Subject: Self-filling drinking bowl for cattle and horses

Hello,

We sell stable fittings to dairy and horse farms. We need a drinking bowl that hangs on a wall or a round post and refills itself from the mains as the animal drinks. Our customers don't want a bowl that stands full all day, because it gets fouled and splashed empty. We expect to sell 20,000 a year. It has to be a cheap product.

The bowl should hold at least 2 litres and fill at 8 litres a minute or more at 3 bar, with a way to set the flow. Mains pressure reaches 5 bar. If the animal has to work anything, a calf must manage it at 5 bar with 20 N. The water company wants the outlet 20 mm above the level at which the bowl overflows, so that nothing is sucked back.

It may stand out 360 mm from the wall, and be 255 mm wide and 175 mm high. One person holds it up while bolting it on, so keep it under 1.2 kg. It is fixed with four M10 bolts. The supply pipe has a male G 1/2 thread (ISO 228) and comes from above in some barns and from below in others. Fitters tighten it to about 30 Nm.

Animals are rough. They lean on the front edge with 500 N, push down on anything inside the bowl with 150 N and lift it with 100 N. The bowl lives in sun, dung and gritty water. A farmer must be able to take the valve out for cleaning without undoing the pipe.

We are a plastics moulder with a small turning shop. We can pay for only one large mould, with one cavity, and we assemble by hand at a bench, without glue or welding.

Regards,
Purchasing, stable fittings

## Design

## What the animal and the mains ask for

Three load paths matter:

- **Leaning.** 500 N at the front edge, up to 360 mm from the wall, is a moment of up to 180 Nm on the wall fixing.
- **Drinking.** A calf's 20 N must open a valve against 5 bar, yet 150 N on the same piece must not crush the valve.
- **Plumbing.** 30 Nm on the pipe must go into the bowl without turning the valve.

## How the water is let in

| Choice | At the brief's limits | Verdict |
|---|---|---|
| Float valve | 8 l/min at 3 bar needs a 3.4 mm seat. At 5 bar that carries 4.5 N, so a 4:1 lever needs only about 120 ml of float | Force is no obstacle, but it keeps the bowl full all day, and the float needs guarding from the muzzle |
| Muzzle pushes the valve stem directly | The outlet must lie above the rim, so the stem does too | A muzzle in the basin doesn't reach it, and the 150 N would land on the valve |
| Muzzle pushes a paddle that works the stem | 60 N / 4.2 = 14 N | Chosen |

The stem lies 27 mm below the paddle's hinge. A push square to the middle of the pad passes 113 mm from the hinge, a ratio of 4.2. It is lowest where the flat of the pad begins to curve up into the shank: 3.5, or 17 N.

The 60 N is made up as follows. Pressure acts to about the middle of the sealing land, 9.8 mm across: 75 mm² × 0.5 MPa = 38 N. The spring adds 17 N (3.0 N/mm × 5.7 mm). That makes 55 N, and I design for 60 N.

## Letting the bowl take the rough handling

The paddle turns 6.4° before its pad meets the basin's floor: 27 × tan 6.4° = 3.0 mm of stem stroke. The floor then takes the 150 N. The spring is 9.3 mm long at that point, against about 6 mm when solid.

Upward, two lugs on the paddle meet ribs inside the cheeks after 12°. With 100 N lifting the pad 122 mm from the hinge, and the lugs about 23 mm from it, each lug carries about 265 N, or 6 MPa.

The paddle swings on a steel tube 59.1 mm long in a 59.2 mm gap. The hinge bolt can draw the cheeks against the tube, while the paddle's 58.5 mm hubs stay free.

## Basin, deck and wall plate in one piece

| Bowl | At the brief's limits | Verdict |
|---|---|---|
| Cast iron | The basin has about 680 cm² of wall: 2.0 kg at 4 mm | Over 1.2 kg before the plate is added |
| Pressed stainless | About 0.5 kg for the basin at 1 mm | Needs a joined-on plate and valve mount; welding is ruled out |
| Moulded polypropylene | The complete product is about 0.97 kg | Chosen; uses the one large mould |

Just below its rounded edge the basin is an oval of 225 × 203 mm, and its depth is 89 mm. A straight cylinder of that size would hold 3.2 litres. The 68 mm blend at the floor and the sloping wall bring it to about 2.4. Walls are 4.5 mm and the floor is 4 mm.

The side walls of the valve well continue upward and forward as hinge cheeks, and downward as braces under the basin. The rim's lip deepens from 8.5 mm to 13 mm at the front, where animals lean.

With 500 N at 327.5 mm, and the plate pivoting on its lower edge 93 mm below the upper bolts, each upper bolt pulls 880 N. The upper holes are 14 × 24 mm slots and the lower ones are 12 mm round. A 5.5 mm deep notch in the back centres a round post.

## Keeping pressure and pipe torque out of the plastic

A thread moulded into the bowl would put constant pressure and the fitter's torque on polypropylene, which creeps. A brass tee holds the pressure instead. It has a G 1/2 port at each end, and the unused one is plugged. Its two flats lie between four ribs that lead the torque into the well's sides.

The valve is a cartridge screwed into the tee's branch from the basin side. Its shoulder seats metal to metal on the branch, and its hexagon head just grips the 4 mm wall between them. For cleaning, the paddle and spout come off and a 27 mm socket takes the cartridge out. The tee stays on its pipe.

## Setting the flow and turning it down

A 5 mm jet is half covered by an M6 screw, leaving 9.8 mm². At 3 bar the water runs at 24.5 m/s, so 0.62 × 9.8 mm² × 24.5 m/s = 8.9 l/min. The screw is set with the cartridge out. A strainer with 1 mm slits stands before the jet.

The housing's four outlets end up at any angle, so a clip-on spout turns the water down behind the paddle.

## Pieces, materials and processes

| Piece | Material | Process and what it asks |
|---|---|---|
| Bowl | PP, UV-stabilised impact grade | Injection moulded, one cavity; draft, even walls, cored plate, a rear slide for the plate, side slides for the cheeks' beads and hinge holes |
| Paddle | PP | Injection moulded; channel open along the draw, side cores for hubs and lugs |
| Spout, strainer | PP | Injection moulded in small tools; the strainer's barbs strip off the core |
| Inlet tee | Brass CW617N, nickel plated | Hot forged with 4° draft, then drilled and tapped |
| Valve housing, spring retainer | Brass CW617N | Turned from hexagon bar, then cross-drilled |
| Stem | Stainless 303 | Turned from bar |
| Spring | Stainless 301 | Cold coiled |
| Hinge tube | Stainless 304 | Sawn from stock tube and tumbled |
| M5 × 80 bolt, M5 lock nut, M6 set screw | Stainless | Bought |
| O-ring 17.5 × 2, tap washer 5 × 11 × 3 | EPDM | Bought |
| G 1/2 plug and its washer | Brass, copper | Bought |

At 20,000 a year the moulds and the forging dies are spread over enough pieces. The turned parts need no dies.

## Building it at the bench

1. Plug the tee's lower port and lower the tee into its ribs.
2. Stretch the tap washer onto the stem and slide the stem into the housing from the rear. Add spring, retainer, set screw, strainer and O-ring.
3. Screw the cartridge home with 15 Nm, clip on the spout and test for leaks.
4. Put the tube in the paddle, hold both between the cheeks, push the bolt through and run the lock nut up until it just touches.

## Against the brief

| Target | Verdict |
|---|---|
| 360 × 255 × 175 mm | Met: 327.5 × 229 × 165 mm |
| Under 1.2 kg | Met: about 0.97 kg |
| At least 2 litres | Met: about 2.4 |
| 8 l/min at 3 bar, adjustable | 8.9 by sum; to be tested |
| Tight at 5 bar | To be tested; O-ring squeezed 20%, seat washer 10% |
| Opens with 20 N at 5 bar | Met by sum for a push square to the pad: 14 N at its middle, 17 N at the worst place; straight down there it is 20 N (60 × 27 / 81), so a softer spring may be needed |
| Outlet 20 mm above overflow | Met on a plumb wall: the spout's lip is 21 mm above the rim, the lowest housing outlet 26.5 mm |
| G 1/2 from above or below | Met: two ports, 18.5 mm deep |
| Four M10 bolts, wall or post | Met on a wall; a post needs two M10 U-bolts with legs 106 mm apart |
| 30 Nm on the pipe | To be tested; one spot on the edge of the valve's hole may yield, so that edge must be thickened or the ribs spaced wider |
| 500 N on the front edge | To be tested; I expect the lip to bend about 20 mm; the stress at the plate has to be worked out first |
| 150 N down on the paddle | To be tested; the floor stops it |
| 100 N lifting the paddle | To be tested; I expect about 17 mm of bend, for brief lifts only, and the shank's strength is still to be calculated |
| Valve out without undoing the pipe | Met: the cartridge unscrews toward the basin |
| One large mould, no glue or welding | Met for the bowl, without glue or welding; the paddle needs a second, smaller mould, which the buyer must agree to |
| Sun, dung and gritty water | Not shown: UV life, ammonia on the bare brass and wear from grit under 1 mm need trials |
| Cheap | Not costed; to be priced before release |

On the air gap, the spout's lip has 1 mm to spare for moulding tolerance. Half a degree of backward lean uses it up, so valve and hinge must rise by a few of the 10 mm of height left. With the valve 8 mm lower the lip would be only 13 mm above the rim. The spout's vent would still let air in before a siphon could form, but that does not satisfy the water company's wording. Tee, valve and hinge therefore sit high together, on a paddle with a long shank, and make the bowl 165 mm high. Raising the valve alone by those 8 mm would cut its lever to 19 mm and the stroke to 2.1 mm.

Other weak spots, open until the buyer answers:

- The rim's side is not rated for a sideways shove and may begin to yield at about 300 N; it needs ribs if animals shove it there.
- The plate has no steel sleeves, so the wall bolts need 25 mm washers and only about 4 Nm.
- The basin has no drain and must be scooped out.

design.py (build123d, millimetres) builds the pieces and their assembly, and ends with product, the parts list, where each made piece names the folder of its shop programs. Its other words: bodies: what moves as one, the first standing still; joins: how the copies of a body hold; joints: a tree, each at 0 in the pose drawn; holds_by: the pair that keeps a setting, or hand, or load; stops: copies that meet at the end of a range; followers: pushed along until they touch; springs: their two ends; order: each copy with the way it comes from, and how far; show: about six seconds of the product at work; stands: false if it is held, hung or bolted down; mounted: what a wall, door or bench holds; carries: the load of its use; yearly: how many are made in a year; spec: the ratings, loads, sizes and flows of such a product.

FILE: design.py
"""Wall-mounted cattle drinking bowl, 2.4 litres, with a nose paddle that opens a poppet valve."""

from functools import cache
from math import radians, tan

from build123d import *


# Bowl: x runs out from the wall, z up from the underside of the basin; widths hold at the parting
WALL, THIN_WALL, THICK_WALL, DRAFT, DEEP_DRAFT = 4, 3.5, 4.5, 1.2, 0.6
TOP, RIM, PARTING, LIP = 163, 93, 86.5, 84.5
BASIN_X, BASIN_A, BASIN_B = 202, 112.5, 101.5  # centre and half axes of the oval
FLOOR_B, FLOOR_R = 86, 68  # where the basin's wall would meet its floor, and their blend
MOUTH_R, RIM_W, RIM_R = 5, 13, 6
FRONT_X, FRONT_LIP = BASIN_X + BASIN_A + RIM_W, 80  # the lip deepens toward the front, where the animal leans
RIM_ARC = 100  # the rim follows the oval this far round from the front, then runs back to the plate
WEB = [(150, 103.5), (100, 85.5), (50, 73), (10, 69)]
RIDGE_TOP, RIDGE_KNEE, RIDGE_END, RIDGE_W, RIDGE_R = 108, 92, 195, 4.2, 300
SKIRT_X, SKIRT_Z, SKIRT_R = 38, 66, 40  # the lip sweeps down to the plate
PLATE_W, PLATE_BOTTOM, PLATE_EDGE, PLATE_T, PLATE_BEVEL, SEAM = 141, 35, 15, 21.5, 5, 0.4
PLATE_TOP_R, PLATE_BOTTOM_R, PLATE_EDGE_R, NOTCH_R, NOTCH_DEPTH = 15, 6, 1.5, 19, 5.5
HOLE_Y, SLOT_Z, SLOT_L, SLOT_W = 53, 128, 24, 14  # for M10 wall bolts or U-bolts, on DIN 7349 washers 25 across
HOLE_Z, HOLE_D = 54, 12
EAR_X, BORDER_W, BORDER_R = 17.7, 3.2, 4
POCKET, RIB, SLEEVE, RIB_PITCH = 14.3, 2, 2.5, 9  # the plate's cored back
SAVER_YS, SAVER_DEPTH, SAVER_D = (32, 64), 15.8, 5  # pins thin the walls where three of them meet
WINDOW_W, WINDOW_TOP, WINDOW_BOTTOM = 35, 155, 106
WELL_W, WELL_DRAFT, WELL_R, ROOT_R = 68, 1.4, 3.5, 2  # little lean and small blends keep the walls' feet thin
WELL_BACK, WELL_FRONT, MOUTH_FRONT, WELL_MOUTH = 17.6, 73.5, 73, 57.6
SHELF_Z, SHELF_T, SHELF_HOLE, DRAIN_R = 102.5, 3, 26.9, 7  # a shelf across the well holds the tee's lower leg, and drains at its corners
CRADLE_XS, CRADLE_T, CRADLE_TOP, CRADLE_PLAY = (36, 45), 2.8, 135, 0.1  # ribs on the shelf hold the tee by its flats
CHEEK_FRONT, CHEEK_GAP, CHEEK_R = 94, 57.85, 10
BEAD_BACK, BEAD_W, BEAD_Y, BEAD_R = 70, 3.3, 33.6, 1.2  # the cheek's thick edge stands out no further than the wall's foot
PAD_X, PAD_R, PAD_H = 45, 14, 6  # an ejector pad on each wall of the well
MARK_XS, MARK_Y, MARK_D, MARK_DEPTH = (PAD_X, 73.5), 31.4, 3.6, 0.3
CHUTE_FOOT = (110, 40)  # a slope leads the water down behind the paddle
BRACE_FOOT = (150, 7)  # the well's side walls end on the basin
BRACE_GAP, TIE_FRONT = WELL_W - 2 * THICK_WALL, 76.5  # its front wall runs down between these braces and ties their free edges
SEAT_BACK, SEAT_FRONT, SEAT_PAD_D, VALVE_HOLE = MOUTH_FRONT, MOUTH_FRONT + WALL, 31, 24.2

# Hinge and paddle
HINGE_X, HINGE_Z, HINGE_HOLE, HINGE_W, BOSS_D = 85, 153, 5.2, 67.2, 10
TUBE_D, TUBE_WALL, TUBE_L, HUB_D, HUB_HOLE = 7, 0.75, 59.1, 12, 7.3  # the bolt draws the cheeks against a tube, on which the paddle swings
BOLT_D, BOLT_L, BOLT_AF, BOLT_HEAD, LOCK_NUT_H, LOCK_RING_H = 5, 80, 8, 3.5, 4.7, 1.5
PADDLE_WALL, PADDLE_EDGE_R, PADDLE_W, WAIST_W, HUB_W = 3.5, 2.5, 54, 48, 58.5
PADDLE_BACK, PADDLE_TOP = 79, 165
FACE = [(101, PADDLE_TOP), (119, 38), (230, 24)]  # corners of the face that the muzzle presses
FACE_RADII = (21, 62)
DISC_X, DISC_R, NECK_R = 183, 36, 25
BACK = [(81, 119), (93.5, 102), (102, 70), (127, 36), (165, 23), (230, 17)]  # corners of the side walls' rear edge
BACK_RADII = (3, 20, 80, 40, 80)
PADDLE_RIB, PADDLE_RIBS, PADDLE_RIB_PITCH = 1.8, 3, 11
PRESS, LIFT = 6.4, 12  # the paddle swings down to the basin's floor, and up until its lugs meet the stop ribs
STOP_X, STOP_Y, STOP_T, STOP_TOP, LUG_Z, LUG_H, LUG_T, LUG_Y = 91, 26.5, 3.2, 141, 121, 18, 5, 29  # stop ribs inside the cheeks, lugs on the paddle

# Inlet tee, all three ports G 1/2 (ISO 228)
G_D, G_PITCH, G_DRILL, G_CHAMFER, MOUTH_C = 20.955, 1.814, 19, 1.3, 0.5
TEE_X, VALVE_Z, TEE_D, TEE_H, PORT_DEPTH = 43.5, 126, 26.5, 49, 18.5
TEE_AF, FLAT_X, FLAT_Z, FLAT_W, FLAT_H, FLAT_R, FORGE_DRAFT = 28, 41, 121, 19, 32, 2, 4  # the flats taper like the cradle and stand on the shelf
BRANCH_L = SEAT_BACK - TEE_X
BRANCH_D, TEE_FILLET, FLARE_D, FLARE_L, FLARE_LAND, BRANCH_THREAD, BRANCH_DRILL = 26, 3, 30, 9, 4, 20, 27
GLAND_D, GLAND_L, LEAD_IN, LEAD_ANGLE = 21.2, 5.3, 1, 30  # the bore in which the housing's O-ring seals

# Valve cartridge: lengths run from the housing's rear end toward the paddle
HOUSING_X, HOUSING_L, THREAD_L, PILOT_D, SHOULDER_D = 58, 40, 10, 21.1, 24
HOUSING_RING, HOUSING_CORD, GROOVE_W, GROOVE_D = 17.5, 2, 3, 18
SHOULDER_Z, HEAD_Z, HEAD_AF, HEAD_H, HEAD_FACE_D = SEAT_BACK - HOUSING_X, SEAT_FRONT - HOUSING_X, 27, 6.5, 26.5
NOSE_Z, NOSE_D, NOSE_TIP_D, NOSE_TAPER, CLIP_Z, CLIP_W, CLIP_D = HEAD_Z + HEAD_H, 13, 11, 3, 31.5, 2.65, 11.8
TAPPED_L, CHAMBER_D, SEAT_Z, SEAT_D, SEAT_C, OUTLET_Z, OUTLET_D = 9, 13, 24, 8, 0.3, 28, 4
SEAT_RING, SEAT_RING_D, SEAT_RING_T, SQUEEZE = 5, 11, 3, 0.3  # a flat tap washer, stretched into the stem's groove
STEM_L, STEM_D, TIP_R, POPPET_L, ROOT_D, COLLAR_D, COLLAR_L, WAIST_D, WAIST_END = 24.7, 7.9, 0.6, 2, 5.2, 7, 1, 4.5, 12.7
STEM_X = HOUSING_X + SEAT_Z + SQUEEZE - SEAT_RING_T - POPPET_L
RETAINER_D, RETAINER_PITCH, RETAINER_L, RELIEF_D, RELIEF_W, M_CHAMFER = 14, 1, 7, 12.5, 2, 0.7
FLANGE_AF, FLANGE_T, NIPPLE_D, NIPPLE_L, NECK_D, JET_D, PEG_D, PEG_L = 15, 8, 12.5, 4.5, 11.7, 5, 7.7, 1.5
THROTTLE_D, THROTTLE_L, THROTTLE_PITCH, THROTTLE_KEY, THROTTLE_SOCKET, THROTTLE_TAP, THROTTLE_DRILL = 6, 6, 1, 3, 2.3, 11.2, 12.7
THROTTLE_X = HOUSING_X - FLANGE_T / 2  # the screw half shuts the jet: 9 litres a minute at 3 bar, and 15 when it is backed out
STRAINER_L, STRAINER_WALL, BARB, SLIT_W, SLITS = 10, 1.2, 0.3, 1, 8
SPRING_D, SPRING_WIRE, SPRING_COILS, SPRING_FREE = 10, 1, 4, 18
SPRING_X = HOUSING_X + RETAINER_L
SPRING_L = STEM_X - SPRING_X
SPOUT_R, SPOUT_L, SPOUT_WALL, SPOUT_HOLE, VENT_DROP = 12, 8.5, 2, 12, 5
DOWEL_UP, DOWEL_D, DOWEL_L, ARM_W = 18.5, 4, 10.5, 6
PLUG_D, PLUG_L, PLUG_NECK, PLUG_COLLAR, PLUG_KEY, PLUG_SOCKET, WASHER_D, WASHER_T = 26, 14, 2.7, 4, 10, 7.5, 21.2, 1.5
ANVIL_X, ANVIL_Z, ANVIL_W, ANVIL_H, ANVIL_R = STEM_X + STEM_L + 0.1, VALVE_Z - 2, 12, 10, 15

DRILL_POINT, JIG_DRILL_POINT = tan(radians(20)), tan(radians(31))  # the cones of a 140 and a 118 degree drill, per radius
UP = (Align.CENTER, Align.CENTER, Align.MIN)
DOWN = (Align.CENTER, Align.CENTER, Align.MAX)


def lean(z, angle=DRAFT):
    """How far a drafted wall has leant at this height."""
    return abs(z - PARTING) * tan(radians(angle))


def on_valve_axis(x, way=1):
    return Location((x, 0, VALVE_Z), (0, 90 * way, 0))


def on_hinge(side):
    """The outer face of the near (-1) or far (1) cheek."""
    return Location((HINGE_X, side * HINGE_W / 2, HINGE_Z), (-90 * side, 0, 0))


def side_view(points, radii=None):
    with BuildSketch(Plane.XZ) as view:
        with BuildLine():
            FilletPolyline(points, radius=radii, close=True) if radii else Polyline(points, close=True)
        make_face()
    return view.sketch


def across(view):
    """A side view, drawn right through the product."""
    with BuildPart() as prism:
        extrude(view, amount=150, both=True)
    return prism.part


def slab(half, below=DEEP_DRAFT, above=DEEP_DRAFT):
    """A slab along x that narrows by these angles below and above the parting."""
    rows = [(half - lean(0, below), 0), (half, PARTING), (half - lean(TOP + 5, above), TOP + 5)]
    with BuildPart() as prism:
        with BuildSketch(Plane.YZ):
            Polygon(*rows, *[(-y, z) for y, z in rows[::-1]], align=None)
        extrude(amount=BASIN_X)
    return prism.part


def revolved(points):
    """A turned shape from its half section (radius, z)."""
    with BuildPart() as shape:
        with BuildSketch(Plane.XZ):
            Polygon(*points, align=None)
        revolve(axis=Axis.Z)
    return shape.part


@cache
def basin(grow=0):
    """The basin's hollow with its rounded mouth; with grow, a shape that much larger, up to the deck."""
    side = Vector(BASIN_B - FLOOR_B, RIM - MOUTH_R - WALL).normalized()
    corner = Vector(FLOOR_B + grow * (1 - side.X) / side.Y, WALL - grow)
    top = RIM - WALL / 2 if grow else RIM + 0.15
    brim = corner + side * ((top - corner.Y) / side.Y)
    with BuildPart() as hollow:
        with BuildSketch(Plane.XZ):
            with BuildLine():
                if grow:
                    FilletPolyline((0, corner.Y), corner, brim, radius=FLOOR_R + grow)
                    Polyline(brim, (0, top), (0, corner.Y))
                else:
                    wall = FilletPolyline((0, corner.Y), corner, brim, brim + (MOUTH_R, 0), radius=(FLOOR_R, MOUTH_R))
                    Polyline(wall @ 1, wall @ 1 + (2, 20), (0, top + 20), (0, corner.Y))
            make_face()
        revolve(axis=Axis.Z)
        scale(by=(BASIN_A / BASIN_B, 1, 1), about=(0, 0, 0))
    return Pos(BASIN_X, 0) * hollow.part


def rim_block(*levels):
    """The edge of rim and webs, lofted through levels (z, inset)."""
    with BuildPart() as block:
        for z, inset in levels:
            with BuildSketch(Plane.XY.offset(z)):
                with BuildLine():
                    rim = EllipticalCenterArc((BASIN_X, 0), BASIN_A + RIM_W - inset, BASIN_B + RIM_W - inset, -RIM_ARC, arc_size=2 * RIM_ARC)
                    web = Spline(rim @ 1, *[(x, y - inset) for x, y in WEB], tangents=(rim % 1, (-1, 0)))
                    other = mirror(web, about=Plane.XZ)
                    Line(web @ 1, other @ 1)
                make_face()
        loft(ruled=True)
    return block.part


@cache
def chute(grow=0):
    """The room between the cheeks, and the slope from there into the basin."""
    x, z = CHUTE_FOOT
    view = side_view([(SEAT_FRONT - lean(TOP + 5, DEEP_DRAFT) - grow, TOP + 5), (SEAT_FRONT - grow, PARTING - grow / 4), (x - grow, z - grow / 4), (x + 10, z - grow / 4), (x + 10, TOP + 5)])
    return across(view) & slab(CHEEK_GAP / 2 + grow, DEEP_DRAFT, -DEEP_DRAFT)


def make_deck():
    """The rolled rim, which runs back along a flat deck and rises to the plate as a ridge on each side."""
    low, high = SKIRT_Z - 5, RIDGE_TOP + 5
    recess = rim_block((RIM, RIDGE_W), (high, RIDGE_W - lean(high, DEEP_DRAFT))).split(Plane.YZ.offset(RIDGE_END + 5), Keep.BOTTOM)
    with BuildPart() as deck:
        add(rim_block((low, lean(low)), (PARTING, 0), (high, lean(high))))
        add(across(side_view([(0, RIDGE_TOP), (RIDGE_KNEE, RIDGE_TOP), (RIDGE_END, RIM), (400, RIM), (400, 0), (0, 0)], (0, RIDGE_R, RIDGE_R, 0, 0, 0))), mode=Mode.INTERSECT)
        fillet([e for e in deck.edges() if e.bounding_box().min.Z > RIM - 1 and e.geom_type != GeomType.LINE], RIM_R)
        add(recess, mode=Mode.SUBTRACT)
        add(across(side_view([(0, SKIRT_Z), (PLATE_EDGE + 1, SKIRT_Z), (SKIRT_X, LIP), (BASIN_X, LIP), (FRONT_X, FRONT_LIP), (FRONT_X, 0), (0, 0)], (0, 0, SKIRT_R, RIDGE_R, 0, 0, 0))), mode=Mode.SUBTRACT)
        add(rim_block((low, THICK_WALL - lean(low)), (RIM - WALL, THICK_WALL)), mode=Mode.SUBTRACT)
        split(bisect_by=Plane.YZ.offset(PLATE_EDGE + 1))
    return deck.part


def plate_openings():
    """Fixing holes and window, as seen from the front."""
    with BuildSketch() as openings:
        with Locations((-HOLE_Y, SLOT_Z), (HOLE_Y, SLOT_Z)):
            SlotOverall(SLOT_L, SLOT_W, rotation=90)
        with Locations((-HOLE_Y, HOLE_Z), (HOLE_Y, HOLE_Z)):
            Circle(HOLE_D / 2)
        with Locations((0, (WINDOW_TOP + WINDOW_BOTTOM) / 2)):
            SlotOverall(WINDOW_TOP - WINDOW_BOTTOM, WINDOW_W, rotation=90)
    return openings.sketch


def cored(sketch, depth, draft):
    """Hollows that run into the plate from its back."""
    with BuildPart() as hollows:
        extrude(sketch, amount=depth, dir=(0, 0, 1), taper=draft)
    return Plane.YZ * hollows.part


def rear_cores():
    """Holes, window and sink reliefs in the plate."""
    with BuildSketch() as pins:
        with Locations(*[(side * y, RIM - WALL / 2) for y in SAVER_YS for side in (-1, 1)]):
            Circle(SAVER_D / 2)
    return [cored(plate_openings(), PLATE_T, DEEP_DRAFT), cored(pins.sketch, SAVER_DEPTH, DRAFT)]


def make_plate():
    """The wall plate, cored from the back between ribs and bosses, with a notch for a post."""
    corners = [(PLATE_W / 2 - lean(z), z) for z in (PLATE_BOTTOM, PARTING, TOP)]
    with BuildSketch() as edge:
        Polygon(*corners, *[(-y, z) for y, z in corners[::-1]], align=None)
        fillet(edge.vertices().group_by(Axis.Y)[-1], PLATE_TOP_R)
        fillet(edge.vertices().group_by(Axis.Y)[0], PLATE_BOTTOM_R)
    with BuildSketch() as back:  # it steps out at the seam
        offset(edge.sketch, amount=SEAM)
    with BuildSketch() as pockets:
        offset(back.sketch, amount=-THIN_WALL)
        offset(plate_openings(), amount=SLEEVE, mode=Mode.SUBTRACT)
        with Locations((0, HOLE_Z), *[(0, SLOT_Z + i * RIB_PITCH) for i in (-1, 0, 1)]):
            Rectangle(2 * HOLE_Y, RIB, mode=Mode.SUBTRACT)
        with Locations((0, PARTING)):
            Rectangle(PLATE_W, RIB, mode=Mode.SUBTRACT)
        with Locations(*[(side * y, PARTING) for y in (HOLE_Y, (WELL_W - WALL) / 2) for side in (-1, 1)], (0, PARTING)):
            Rectangle(RIB, TOP, mode=Mode.SUBTRACT)
    with BuildPart() as plate:
        extrude(Plane.YZ.offset(PLATE_EDGE) * back.sketch, amount=-PLATE_EDGE, taper=DRAFT)
        extrude(Plane.YZ.offset(PLATE_EDGE) * edge.sketch, amount=PLATE_T - PLATE_EDGE + 1, taper=PLATE_BEVEL)
        add(across(side_view([(0, 0), (EAR_X - 1, 0), (PLATE_T, PARTING), (PLATE_T - lean(TOP + 5, DEEP_DRAFT), TOP + 5), (0, TOP + 5)])), mode=Mode.INTERSECT)
        fillet([e for e in plate.edges() if e.bounding_box().min.X > EAR_X and e.length < PLATE_W - 10], PLATE_EDGE_R)
        with BuildSketch(Plane.XY.offset(PARTING)):  # the face lies back between two raised borders
            with Locations((EAR_X, 0)):
                RectangleRounded(PLATE_T, PLATE_W - 2 * BORDER_W, BORDER_R, align=(Align.MIN, Align.CENTER))
        extrude(amount=PARTING, both=True, taper=-DEEP_DRAFT, mode=Mode.SUBTRACT)
        add(cored(pockets.sketch, POCKET, DRAFT), mode=Mode.SUBTRACT)
        with Locations((NOTCH_DEPTH - NOTCH_R, 0, 0)):
            Cylinder(NOTCH_R, TOP + 5, align=UP, mode=Mode.SUBTRACT)
    return plate.part


def make_tower():
    """The plate and the block of the valve well, whose sides run down and forward as braces."""
    view = side_view([(PLATE_EDGE, PLATE_BOTTOM + 1.5), BRACE_FOOT, (BRACE_FOOT[0], RIM - 1), (SEAT_FRONT + 1, RIM - 1), (SEAT_FRONT + 1, TOP), (PLATE_EDGE, TOP)])
    under_chute = slab(BRACE_GAP / 2, -DEEP_DRAFT) & across(side_view([(TIE_FRONT - lean(0, DEEP_DRAFT), 0), (BASIN_X, 0), (BASIN_X, PARTING), (TIE_FRONT, PARTING)]))
    with BuildPart() as savers:
        with Locations((STOP_X - 2, STOP_Y + 0.3), (STOP_X - 2, -STOP_Y - 0.3)):
            Cylinder(SAVER_D / 2, PARTING, align=UP)
    with BuildPart() as tower:
        add([make_plate(), across(view) & slab(WELL_W / 2, above=WELL_DRAFT)])
        roots = tower.edges().filter_by(lambda e: abs(e.center().X - EAR_X) < 1 and abs(abs(e.center().Y) - WELL_W / 2) < 3 and abs(e.tangent_at().Z) > 0.9)
        fillet(roots, ROOT_R)
        with Locations((PAD_X, PAD_R - BEAD_Y, TOP), (PAD_X, BEAD_Y - PAD_R, TOP)):
            Cone(PAD_R - PAD_H / 2, PAD_R, PAD_H, align=DOWN)
        add([under_chute - chute(WALL), savers.part - chute(THIN_WALL / 2)], mode=Mode.SUBTRACT)
    return tower.part


def make_cheeks():
    """The well's walls run on as cheeks, with a bead along their top and front."""
    inner = CHEEK_FRONT - BEAD_W
    view = side_view([(BEAD_BACK, RIM - 1), (inner, RIM - 1), (CHEEK_FRONT + 1, LIP - 5), (CHEEK_FRONT, TOP), (BEAD_BACK, TOP)], (0, 0, 0, CHEEK_R, 0))
    panel = side_view([(0, 0), (inner, 0), (inner, TOP - BEAD_W), (0, TOP - BEAD_W)], (0, 0, CHEEK_R - BEAD_W, 0))
    with BuildPart() as cheeks:
        add(across(view) & slab(BEAD_Y + lean(TOP, DEEP_DRAFT)))
        fillet([e for e in cheeks.edges().filter_by(Axis.Y, reverse=True) if e.bounding_box().max.Z > HINGE_Z - 1 and e.center().X > BEAD_BACK + 1], BEAD_R)
        add(across(panel) - slab(WELL_W / 2, above=WELL_DRAFT), mode=Mode.SUBTRACT)
    return cheeks.part


def stop_ribs():
    with BuildPart() as ribs:
        with BuildSketch(Plane.XY.offset(STOP_TOP)):
            with Locations((STOP_X, STOP_Y + WALL / 2), (STOP_X, -STOP_Y - WALL / 2)):
                Rectangle(STOP_T, WALL, align=(Align.MIN, Align.CENTER))
        extrude(amount=CHUTE_FOOT[1] - STOP_TOP, taper=-DEEP_DRAFT)
    return ribs.part


def well(way, grow=0):
    """The room in the valve well above (1) or below (-1) its shelf's underside; each widens toward its open end."""
    levels, front, width, corner = ((SHELF_Z, TOP + 5), MOUTH_FRONT, WELL_MOUTH, WELL_R) if way > 0 else ((0, SHELF_Z), WELL_FRONT, BRACE_GAP, ROOT_R)
    with BuildPart() as room:
        for z in levels:
            out = grow + way * (z - PARTING) * tan(radians(DEEP_DRAFT))
            with BuildSketch(Plane.XY.offset(z + grow)), Locations(((WELL_BACK + front) / 2, 0)):
                RectangleRounded(front - WELL_BACK + 2 * out, width + 2 * out, corner)
        loft(ruled=True)
    return room.part


def cradle():
    """The shelf, and the ribs on it that take the pipe's torque from the tee's flats into the well's sides."""
    with BuildPart() as support:
        with BuildSketch(Plane.XY.offset(CRADLE_TOP)), Locations(*[(x, 0) for x in CRADLE_XS]):
            Rectangle(CRADLE_T, WELL_W)
        extrude(amount=SHELF_Z - CRADLE_TOP, taper=-DEEP_DRAFT)
        add(slab(TEE_AF / 2 + CRADLE_PLAY, above=-DEEP_DRAFT), mode=Mode.SUBTRACT)
        with BuildSketch(Plane.XY.offset(SHELF_Z)):
            with Locations((TEE_X, 0)):
                Rectangle(WELL_W, WELL_W)
                Circle(SHELF_HOLE / 2, mode=Mode.SUBTRACT)
            with Locations(*[(x, side * WELL_MOUTH / 2) for x in (WELL_BACK, MOUTH_FRONT) for side in (-1, 1)]):
                Circle(DRAIN_R, mode=Mode.SUBTRACT)
        extrude(amount=SHELF_T)
    return support.part

@cache
def make_bowl():
    with BuildPart() as bowl:
        add([make_tower(), make_deck()])
        add(basin(THICK_WALL).split(Plane.XY))
        add(basin(), mode=Mode.SUBTRACT)
        add(make_cheeks())
        add([chute() - stop_ribs(), well(1) - cradle(), well(-1), *rear_cores()], mode=Mode.SUBTRACT)
        with Locations(*[(x, y, TOP) for x in MARK_XS for y in (-MARK_Y, MARK_Y)]):
            Cylinder(MARK_D / 2, MARK_DEPTH, align=DOWN, mode=Mode.SUBTRACT)
        with Locations(on_valve_axis(SEAT_BACK)):  # flat seats for the tee and the housing's head
            Cylinder(SEAT_PAD_D / 2, WALL, align=UP)
            Cylinder(VALVE_HOLE / 2, WALL, align=UP, mode=Mode.SUBTRACT)
            with Locations((-DOWEL_UP, 0)):
                Cylinder(DOWEL_D / 2, WALL, align=UP, mode=Mode.SUBTRACT)
        with Locations(on_hinge(-1), on_hinge(1)):
            Cylinder(BOSS_D / 2, WALL / 2, align=DOWN)
            Cylinder(HINGE_HOLE / 2, HINGE_W / 4, align=DOWN, mode=Mode.SUBTRACT)
    return bowl.part


def paddle_block(hollow=False):
    """All that lies under the paddle's face and within its outline, or the hollow inside its walls."""
    view = side_view([(0, PADDLE_TOP), *FACE, (FACE[-1][0], 0), (0, 0)], (0, *FACE_RADII, 0, 0, 0))
    with BuildPart() as block:
        with BuildSketch(Plane.XY.offset(10)) as plan:
            Polygon((PADDLE_BACK - 10, -PADDLE_W / 2), (DISC_X, -WAIST_W / 2), (DISC_X, WAIST_W / 2), (PADDLE_BACK - 10, PADDLE_W / 2), align=None)
            with Locations((DISC_X, 0)):
                Circle(DISC_R)
            fillet(plan.vertices().filter_by(lambda v: PADDLE_BACK < v.X < DISC_X), NECK_R)
            if hollow:
                offset(amount=-THICK_WALL)
        extrude(amount=PADDLE_TOP, taper=DEEP_DRAFT)
        add(across(Face(view.wire().offset_2d(-PADDLE_WALL)) if hollow else view), mode=Mode.INTERSECT)
    return block.part


@cache
def behind_paddle():
    """All that lies behind and under the paddle's rear edge."""
    return across(side_view([(PADDLE_BACK, PADDLE_TOP + 5), *BACK, (BACK[-1][0], -20), (0, -20), (0, PADDLE_TOP + 5)], (0, *BACK_RADII, 0, 0, 0, 0)))


def paddle_ribs():
    """Ribs down the back, and above them the crowned anvil that presses the stem's flat end."""
    top, front = ANVIL_Z + ANVIL_H, ANVIL_X + ANVIL_H / 2
    with BuildPart() as ribs:
        with BuildSketch(Plane.XY.offset(BACK[-1][1])):
            with Locations((ANVIL_X + 2, 0)), GridLocations(0, PADDLE_RIB_PITCH, 1, PADDLE_RIBS):
                Rectangle(DISC_X, PADDLE_RIB, align=(Align.MIN, Align.CENTER))
        extrude(amount=HINGE_Z - BACK[-1][1], taper=-DEEP_DRAFT)
        extrude(side_view([(ANVIL_X - 0.1, top), (ANVIL_X, ANVIL_Z), (front, ANVIL_Z - ANVIL_H), (front, top)], (0, ANVIL_R, 0, 0)), amount=ANVIL_W / 2, both=True)
    return ribs.part


@cache
def make_paddle():
    with BuildPart() as paddle:
        add(paddle_block())
        face = paddle.faces().filter_by(lambda f: f.normal_at().Z > 0.1)
        fillet(face.edges().filter_by(Axis.Y, reverse=True), PADDLE_EDGE_R)
        with BuildSketch(Plane.XZ):  # the lugs lie flat on the stop ribs when the paddle is lifted
            with Locations(Location((HINGE_X, HINGE_Z), -LIFT)), Locations((STOP_X - HINGE_X - 0.1, LUG_Z - HINGE_Z)):
                Rectangle(LUG_T, LUG_H, align=(Align.MAX, Align.MIN))
        extrude(amount=LUG_Y, both=True)
        with Locations(Plane.XZ), Locations((HINGE_X, HINGE_Z)):
            Cylinder(HUB_D / 2, HUB_W)
            Cylinder(HUB_HOLE / 2, HUB_W, mode=Mode.SUBTRACT)
        add(paddle_block(hollow=True) - paddle_ribs(), mode=Mode.SUBTRACT)
        add(behind_paddle(), mode=Mode.SUBTRACT)
    return paddle.part


def tee_blank(stock=0):
    """The tee without its bores: the run along z with a flat on each side, the flared branch along x."""
    end, neck, flare = BRANCH_L + stock, BRANCH_D / 2, FLARE_D / 2
    with BuildPart() as flats:
        with BuildSketch(Plane.XZ), Locations((FLAT_X, FLAT_Z)):
            RectangleRounded(FLAT_W, FLAT_H, FLAT_R)
        extrude(amount=TEE_AF / 2 + 1, both=True, taper=FORGE_DRAFT)
        add(slab(TEE_AF / 2, above=-DEEP_DRAFT), mode=Mode.INTERSECT)
    with BuildPart() as blank:
        Cylinder(TEE_D / 2, TEE_H + 2 * stock, rotation=(0, 0, 180))
        Cylinder(neck, end, rotation=(0, 90, 0), align=UP)
        fillet(blank.edges().filter_by(GeomType.BSPLINE), TEE_FILLET)
        add(Rot(0, 90, 0) * revolved([(0, BRANCH_L - FLARE_L), (neck, BRANCH_L - FLARE_L), (flare, BRANCH_L - FLARE_LAND), (flare, end), (0, end)]))
        add(Pos(-TEE_X, 0, -VALVE_Z) * flats.part)
    return blank.part


def make_inlet_tee():
    thread, drill, gland = G_D / 2, G_DRILL / 2, GLAND_D / 2
    port = revolved([(0, -PORT_DEPTH), (thread, -PORT_DEPTH), (thread, -MOUTH_C), (thread + MOUTH_C, 0), (0, 0)])
    branch = revolved([(0, -BRANCH_DRILL - drill * DRILL_POINT), (drill, -BRANCH_DRILL), (drill, -BRANCH_THREAD), (thread, -BRANCH_THREAD), (thread, -GLAND_L),
                       (gland, -GLAND_L), (gland, -LEAD_IN), (gland + LEAD_IN * tan(radians(LEAD_ANGLE)), 0), (0, 0)])
    with BuildPart() as tee:
        add(tee_blank())
        Hole(drill)
        add([Rot(turn, 0, 0) * Pos(0, 0, TEE_H / 2) * port for turn in (0, 180)], mode=Mode.SUBTRACT)
        add(Pos(BRANCH_L, 0) * Rot(0, 90, 0) * branch, mode=Mode.SUBTRACT)
    return tee.part


def make_valve_housing():
    """Its G 1/2 thread draws a shoulder home on the tee, and its head then just grips the well's wall; one bore is throat and guide."""
    thread, groove, pilot, shoulder, nose, clip = G_D / 2, GROOVE_D / 2, PILOT_D / 2, SHOULDER_D / 2, NOSE_D / 2, CLIP_D / 2
    outside = [(thread - G_CHAMFER, 0), (thread, G_CHAMFER), (thread, THREAD_L), (groove, THREAD_L), (groove, THREAD_L + GROOVE_W), (pilot, THREAD_L + GROOVE_W),
               (pilot, SHOULDER_Z), (shoulder, SHOULDER_Z), (shoulder, NOSE_Z), (nose, NOSE_Z), (nose, CLIP_Z), (clip, CLIP_Z), (clip, CLIP_Z + CLIP_W), (nose, CLIP_Z + CLIP_W),
               (nose, HOUSING_L - NOSE_TAPER), (NOSE_TIP_D / 2, HOUSING_L), (0, HOUSING_L), (0, 0)]
    inside = [(0, HOUSING_L), (SEAT_D / 2, HOUSING_L), (SEAT_D / 2, SEAT_Z + SEAT_C), (SEAT_D / 2 + SEAT_C, SEAT_Z), (CHAMBER_D / 2, SEAT_Z),
              (CHAMBER_D / 2, TAPPED_L), (RETAINER_D / 2, TAPPED_L), (RETAINER_D / 2, 0), (0, 0)]
    with BuildPart() as housing:
        with BuildSketch(Plane.XY.offset(HEAD_Z)):
            RegularPolygon(HEAD_AF / 2, 6, major_radius=False)
        extrude(amount=HEAD_H)
        with Locations((0, 0, NOSE_Z)):  # the corners are turned off at 30 degrees
            Cone(HEAD_FACE_D / 2 + HEAD_H / tan(radians(LEAD_ANGLE)), HEAD_FACE_D / 2, HEAD_H, align=DOWN, mode=Mode.INTERSECT)
        add(revolved(outside))
        add(revolved(inside), mode=Mode.SUBTRACT)
        with Locations((0, 0, OUTLET_Z)), PolarLocations(0, 2, angular_range=180):
            Cylinder(OUTLET_D / 2, NOSE_D + 1, rotation=(0, 90, 0), mode=Mode.SUBTRACT)
    return housing.part


def make_stem():
    """The poppet backs the whole seat ring, a collar keeps the ring in its groove, and the broad end runs in the guide."""
    poppet, root, collar, waist, end = SEAT_RING_D / 2, ROOT_D / 2, COLLAR_D / 2, WAIST_D / 2, STEM_D / 2
    groove = POPPET_L + SEAT_RING_T
    with BuildPart() as stem:
        add(revolved([(0, -PEG_L), (PEG_D / 2, -PEG_L), (PEG_D / 2, 0), (poppet, 0), (poppet, POPPET_L), (root, POPPET_L), (root, groove), (collar, groove), (collar, groove + COLLAR_L),
                      (waist, groove + COLLAR_L + collar - waist), (waist, WAIST_END), (end, WAIST_END), (end, STEM_L), (0, STEM_L)]))
        fillet(stem.edges().sort_by(Axis.Z)[-1], TIP_R)
    return stem.part


def make_spring_retainer():
    """Closes the housing and seats the spring; the regulating screw crosses its jet."""
    thread, neck, end = RETAINER_D / 2, -FLANGE_T - RELIEF_W, -FLANGE_T - NIPPLE_L
    tapped, drilled = THROTTLE_D / 2, (THROTTLE_D - THROTTLE_PITCH) / 2
    cross_hole = revolved([(0, 0), (tapped, 0), (tapped, -THROTTLE_TAP), (drilled, -THROTTLE_TAP), (drilled, -THROTTLE_DRILL), (0, -THROTTLE_DRILL - drilled * JIG_DRILL_POINT)])
    with BuildPart() as retainer:
        add(revolved([(0, end), (NIPPLE_D / 2 - 0.5, end), (NIPPLE_D / 2, end + 1), (NIPPLE_D / 2, neck), (NECK_D / 2, neck), (NECK_D / 2, 0), (RELIEF_D / 2, 0), (RELIEF_D / 2, RELIEF_W), (thread, RELIEF_W),
                      (thread, RETAINER_L - M_CHAMFER), (thread - M_CHAMFER, RETAINER_L), (PEG_D / 2, RETAINER_L), (PEG_D / 2, RETAINER_L + PEG_L), (0, RETAINER_L + PEG_L)]))
        with BuildSketch():
            RegularPolygon(FLANGE_AF / 2, 6, major_radius=False)
        extrude(amount=-FLANGE_T)
        Hole(JET_D / 2)
        add(Location((0, -FLANGE_AF / 2, -FLANGE_T / 2), (90, 0, 0)) * cross_hole, mode=Mode.SUBTRACT)
    return retainer.part


def make_regulating_screw():
    """ISO 4026; a locking patch on its thread keeps the setting."""
    with BuildPart() as screw:
        Cylinder(THROTTLE_D / 2, THROTTLE_L, align=DOWN)
        chamfer(screw.edges().sort_by(Axis.Z)[0], 0.6)
        with BuildSketch():
            RegularPolygon(THROTTLE_KEY / 2, 6, major_radius=False)
        extrude(amount=-THROTTLE_SOCKET, mode=Mode.SUBTRACT)
    return screw.part


def arch(radius, legs, length):
    with BuildPart() as shape:
        with BuildSketch():
            Circle(radius)
            Rectangle(legs, 2 * radius, align=(Align.MIN, Align.CENTER))
        extrude(amount=length, taper=DRAFT)
    return shape.part


def spout_room():
    """The hood's hollow, the hole that clips on the nose, and a vent under it that breaks a siphon."""
    inside = SPOUT_R - SPOUT_WALL
    with BuildPart() as room:
        add(arch(inside, 2 * SPOUT_R, SPOUT_L - SPOUT_WALL))
        add(arch(inside, 2 * SPOUT_R, SPOUT_L).split(Plane.YZ.offset(VENT_DROP)))
        Cylinder(SPOUT_HOLE / 2, SPOUT_L, align=UP)
    return room.part


def make_spout():
    """A hood that turns the water down (+x) however the outlets stand; a dowel in the well's wall keeps it upright."""
    with BuildPart() as spout:
        add(arch(SPOUT_R, SPOUT_R, SPOUT_L))
        with BuildSketch(), Locations((-DOWEL_UP / 2, 0)):
            SlotCenterToCenter(DOWEL_UP, ARM_W)
        extrude(amount=SPOUT_WALL, taper=DRAFT)
        with BuildSketch(), Locations((-DOWEL_UP, 0)):
            Circle(DOWEL_D / 2)
        extrude(amount=-DOWEL_L, taper=DEEP_DRAFT)
        add(spout_room(), mode=Mode.SUBTRACT)
    return spout.part


def strainer_room():
    bore = NIPPLE_D / 2
    return revolved([(0, 0), (bore, 0), (bore, NIPPLE_L - 1), (bore - 0.2, STRAINER_L - STRAINER_WALL), (0, STRAINER_L - STRAINER_WALL)])


def make_strainer():
    """A slit thimble that keeps grit off the seat; its fingers snap into the retainer's neck."""
    bore = NIPPLE_D / 2
    with BuildPart() as strainer:
        Cone(bore + STRAINER_WALL, bore + STRAINER_WALL - 0.2, STRAINER_L, align=UP)
        add(strainer_room(), mode=Mode.SUBTRACT)
        add(revolved([(bore, 0), (bore - BARB, 1), (bore - BARB, RELIEF_W - 0.1), (bore, RELIEF_W - 0.1)]))
        with BuildSketch():
            with PolarLocations(bore, SLITS):
                Rectangle(bore * 2 / 3, SLIT_W)
        extrude(amount=STRAINER_L, taper=-DEEP_DRAFT, mode=Mode.SUBTRACT)
    return strainer.part


def ring(bore, outside, length):
    return revolved([(bore / 2, 0), (outside / 2, 0), (outside / 2, length), (bore / 2, length)])


def make_spring():
    return ring(SPRING_D - 2 * SPRING_WIRE, SPRING_D, SPRING_L)


def make_seat_ring():
    return ring(SEAT_RING, SEAT_RING_D, SEAT_RING_T)


def make_housing_ring():
    with BuildPart() as o_ring:
        Torus((GROOVE_D + HOUSING_CORD) / 2, HOUSING_CORD / 2)
    return o_ring.part


def hexagon(flats, height):
    """A hexagon with its corners turned off."""
    r, c = flats / 2, flats / 16
    with BuildPart() as head:
        with BuildSketch():
            RegularPolygon(r, 6, major_radius=False)
        extrude(amount=height)
        add(revolved([(0, 0), (r - 0.1, 0), (r + 1.5 * c, c), (r + 1.5 * c, height - c), (r - 0.1, height), (0, height)]), mode=Mode.INTERSECT)
    return head.part


def make_hinge_tube():
    return ring(TUBE_D - 2 * TUBE_WALL, TUBE_D, TUBE_L)


def make_hinge_bolt():
    with BuildPart() as bolt:
        Cylinder(BOLT_D / 2, BOLT_L, align=DOWN)
        chamfer(bolt.edges().sort_by(Axis.Z)[0], 0.6)
        add(hexagon(BOLT_AF, BOLT_HEAD))
    return bolt.part


def make_lock_nut():
    with BuildPart() as nut:
        add(hexagon(BOLT_AF, LOCK_NUT_H))
        with Locations((0, 0, LOCK_NUT_H)):
            Cone(BOLT_AF / 2 - 0.25, BOLT_AF / 2 - 0.8, LOCK_RING_H, align=UP)
        Hole(BOLT_D / 2)
    return nut.part


def make_blanking_plug():
    """DIN 908, G 1/2."""
    thread, neck = G_D / 2, G_D / 2 - G_CHAMFER
    with BuildPart() as plug:
        add(revolved([(0, -PLUG_L), (neck, -PLUG_L), (thread, G_CHAMFER - PLUG_L), (thread, -PLUG_NECK), (neck, -PLUG_NECK), (neck, 0), (PLUG_D / 2, 0), (PLUG_D / 2, PLUG_COLLAR), (0, PLUG_COLLAR)]))
        with BuildSketch(Plane.XY.offset(PLUG_COLLAR)):
            RegularPolygon(PLUG_KEY / 2, 6, major_radius=False)
        extrude(amount=-PLUG_SOCKET, mode=Mode.SUBTRACT)
    return plug.part


def make_plug_washer():
    """DIN 7603, 21 x 26."""
    return ring(WASHER_D, PLUG_D, WASHER_T)


if __name__ == "__main__":
    assembly = Compound(children=[
        Location() * make_bowl(),  # Bowl-1
        Location() * make_paddle(),  # Paddle-1
        Location((HINGE_X, TUBE_L / 2, HINGE_Z), (90, 0, 0)) * make_hinge_tube(),  # Hinge tube-1
        on_hinge(-1) * make_hinge_bolt(),  # Hinge bolt-1
        on_hinge(1) * make_lock_nut(),  # Lock nut-1
        Location((TEE_X, 0, VALVE_Z)) * make_inlet_tee(),  # Inlet tee-1
        Location((TEE_X, 0, VALVE_Z - TEE_H / 2), (180, 0, 0)) * make_plug_washer(),  # Plug washer-1
        Location((TEE_X, 0, VALVE_Z - TEE_H / 2 - WASHER_T), (180, 0, 0)) * make_blanking_plug(),  # Blanking plug-1
        on_valve_axis(HOUSING_X) * make_valve_housing(),  # Valve housing-1
        on_valve_axis(HOUSING_X + THREAD_L + GROOVE_W / 2) * make_housing_ring(),  # Housing ring-1
        on_valve_axis(HOUSING_X + NOSE_Z) * make_spout(),  # Spout-1
        on_valve_axis(STEM_X) * make_stem(),  # Stem-1
        on_valve_axis(STEM_X + POPPET_L) * make_seat_ring(),  # Seat ring-1
        on_valve_axis(SPRING_X) * make_spring(),  # Spring-1
        on_valve_axis(HOUSING_X) * make_spring_retainer(),  # Spring retainer-1
        Location((THROTTLE_X, -THROTTLE_L, VALVE_Z), (90, 0, 0)) * make_regulating_screw(),  # Regulating screw-1
        on_valve_axis(HOUSING_X - FLANGE_T, -1) * make_strainer(),  # Strainer-1
    ])


def thread(male, d, pitch, start, end):
    return {"male": male, "d": d, "pitch": pitch, "from": start, "to": end}


STROKE = round((HINGE_Z - VALVE_Z) * tan(radians(PRESS)), 1)
THROTTLE_TURN = 360 * JET_D / 2 / THROTTLE_PITCH
BRASS = {"material": "brass CW617N", "finish": "brass"}
STAINLESS = {"material": "stainless steel 304", "finish": "stainless steel"}
EPDM = {"material": "rubber EPDM", "finish": "black rubber"}
FRONT, REAR = [1, 0, 0], [-1, 0, 0]

product = {
    "name": "Cattle drinking bowl",
    "yearly": 20000,
    "pieces": {
        "Bowl": {"folder": "bowl", "material": "PP", "finish": "#0b6b38 plastic"},  # a UV-stabilised impact grade, like the paddle
        "Paddle": {"folder": "paddle", "material": "PP", "finish": "black plastic"},
        "Inlet tee": {"folder": "inlet_tee", "material": "brass CW617N", "finish": "nickel", "threads": [
            *[thread(False, G_D, G_PITCH, [0, 0, side * TEE_H / 2], [0, 0, side * (TEE_H / 2 - PORT_DEPTH)]) for side in (-1, 1)],
            thread(False, G_D, G_PITCH, [BRANCH_L - GLAND_L, 0, 0], [BRANCH_L - BRANCH_THREAD, 0, 0])]},
        "Valve housing": {"folder": "valve_housing", **BRASS, "threads": [
            thread(True, G_D, G_PITCH, [0, 0, 0], [0, 0, THREAD_L]), thread(False, RETAINER_D, RETAINER_PITCH, [0, 0, 0], [0, 0, TAPPED_L])]},
        "Stem": {"folder": "stem", "material": "stainless steel 303", "finish": "stainless steel"},
        "Spring retainer": {"folder": "spring_retainer", **BRASS, "threads": [
            thread(True, RETAINER_D, RETAINER_PITCH, [0, 0, RELIEF_W], [0, 0, RETAINER_L]),
            thread(False, THROTTLE_D, THROTTLE_PITCH, [0, -FLANGE_AF / 2, -FLANGE_T / 2], [0, THROTTLE_TAP - FLANGE_AF / 2, -FLANGE_T / 2])]},
        "Spout": {"folder": "spout", "material": "PP", "finish": "black plastic"},
        "Strainer": {"folder": "strainer", "material": "PP", "finish": "white plastic"},
        "Spring": {"folder": "spring", "material": "stainless spring steel 301", "finish": "stainless steel"},
        "Hinge tube": {"folder": "hinge_tube", **STAINLESS},
        "Hinge bolt": {"bought": f"ISO4017 M{BOLT_D}x{BOLT_L}", **STAINLESS},
        "Lock nut": {"bought": f"ISO10511 M{BOLT_D}", **STAINLESS},
        "Housing ring": {"bought": f"ORING {HOUSING_RING}x{HOUSING_CORD}", **EPDM},
        "Seat ring": {"bought": f"flat rubber tap washer {SEAT_RING} x {SEAT_RING_D} x {SEAT_RING_T}, EPDM 70 Shore A", **EPDM, "grams": 0.3},
        "Regulating screw": {"bought": f"set screw ISO 4026 M{THROTTLE_D} x {THROTTLE_L}, A2, with polyamide locking patch DIN 267-28", **STAINLESS, "grams": 1.2,
                             "threads": [thread(True, THROTTLE_D, THROTTLE_PITCH, [0, 0, 0], [0, 0, -THROTTLE_L])]},
        "Blanking plug": {"bought": "screw plug DIN908 G1/2, brass, hexagon socket 10", **BRASS, "grams": 50, "threads": [thread(True, G_D, G_PITCH, [0, 0, -PLUG_NECK], [0, 0, -PLUG_L])]},
        "Plug washer": {"bought": "flat sealing ring DIN 7603 21 x 26 x 1.5, copper, for G 1/2", "material": "copper, annealed", "finish": "copper", "grams": 2.4},
    },
    "bodies": {"bowl": ["Bowl-1"], "paddle": ["Paddle-1"], "poppet": ["Stem-1", "Seat ring-1"], "throttle": ["Regulating screw-1"]},
    "joins": [["Strainer-1", "Spring retainer-1", "snap"], ["Spout-1", "Valve housing-1", "snap"]],
    "joints": [
        # a muzzle or tongue moves the paddle, and its own weight lays it back on the stem
        {"name": "paddle", "type": "hinge", "on": "bowl", "moves": "paddle", "at": [HINGE_X, 0, HINGE_Z], "axis": [0, 1, 0], "range": [-LIFT, PRESS], "holds_by": "hand"},
        # the stem has no inner stop of its own: its stroke ends when the paddle meets the floor
        {"name": "valve", "type": "slide", "on": "bowl", "moves": "poppet", "at": [STEM_X, 0, VALVE_Z], "axis": REAR, "range": [0, STROKE]},
        # the installer sets the flow with a hexagon key, while the cartridge is unscrewed
        {"name": "flow", "type": "screw", "on": "bowl", "moves": "throttle", "at": [THROTTLE_X, 0, VALVE_Z], "axis": [0, 1, 0], "pitch": THROTTLE_PITCH,
         "range": [-THROTTLE_TURN, THROTTLE_TURN]},
    ],
    "stops": [
        {"joint": "paddle", "at": PRESS, "between": ["Paddle-1", "Bowl-1"]},
        {"joint": "paddle", "at": -LIFT, "between": ["Paddle-1", "Bowl-1"]},
        {"joint": "valve", "at": 0, "between": ["Seat ring-1", "Valve housing-1"]},
    ],

    "followers": [{"joint": "valve", "between": ["Stem-1", "Paddle-1"], "toward": -1}],
    "springs": [{"copy": "Spring-1", "from": ["bowl", [SPRING_X, 0, VALVE_Z]], "to": ["poppet", [STEM_X, 0, VALVE_Z]]}],
    "order": [
        {"put": ["Bowl-1"]},
        {"group": "inlet", "steps": [
            {"put": ["Inlet tee-1"]},
            {"put": ["Plug washer-1"], "from": [0, 0, -1], "travel": 10},
            {"put": ["Blanking plug-1"], "from": [0, 0, -1], "travel": 20}]},
        {"put": ["@inlet"], "from": [0, 0, 1], "travel": 75},
        {"group": "cartridge", "steps": [
            {"put": ["Valve housing-1"]},
            {"group": "poppet", "steps": [{"put": ["Stem-1"]}, {"put": ["Seat ring-1"], "from": FRONT, "travel": 30}]},
            {"put": ["@poppet"], "from": REAR, "travel": 55},
            {"put": ["Spring-1"], "from": REAR, "travel": 30},
            {"put": ["Spring retainer-1"], "from": REAR, "travel": 20},
            {"put": ["Regulating screw-1"], "from": [0, -1, 0], "travel": 15},
            {"put": ["Strainer-1"], "from": REAR, "travel": 15},
            {"put": ["Housing ring-1"], "from": REAR, "travel": 30}]},
        {"put": ["@cartridge"], "from": FRONT, "travel": 70},  # screwed home with a 27 socket, 15 Nm
        {"put": ["Spout-1"], "from": FRONT, "travel": 35},
        {"group": "lever", "steps": [{"put": ["Paddle-1"]}, {"put": ["Hinge tube-1"], "from": [0, -1, 0], "travel": 65}]},
        {"put": ["@lever"], "from": [0, 0, 1], "travel": 150},
        {"put": ["Hinge bolt-1"], "from": [0, -1, 0], "travel": 90},
        {"put": ["Lock nut-1"], "from": [0, 1, 0], "travel": 20},
    ],
    "show": [{"move": {"paddle": angle}, "seconds": 1} for angle in (PRESS, 0, PRESS, 0, -LIFT, 0)],
    "carries": [{"on": ["Bowl-1"], "newtons": 500}],
    "stands": False,
    "mounted": ["Bowl-1"],
    "spec": {
        "size": [330, 230, 165],
        "grams": 970,
        "mates": [["Inlet tee-1", "G1/2"]],
        "loads": [{"joint": "paddle", "newtons": 150}, {"on": "Paddle-1", "newtons": 100, "way": [0, 0, 1], "at": [DISC_X, 0, 28]},
                  {"in": "Inlet tee-1", "bar": 5}, {"in": "Valve housing-1", "bar": 5}],
        "work": [{"drive": "paddle", "by": "hand", "out": "valve", "travel": STROKE, "newtons": 60}],  # by the animal's muzzle, against the spring and 5 bar
        "flows": [{"of": "water", "bar": 5, "in": [TEE_X, 0, VALVE_Z + TEE_H / 2 - 2], "out": [HOUSING_X + OUTLET_Z, 0, VALVE_Z - SPOUT_R + 2],
                   "open": {"paddle": PRESS}, "shut": {"paddle": 0}, "bore": 3.5}],
    },
}
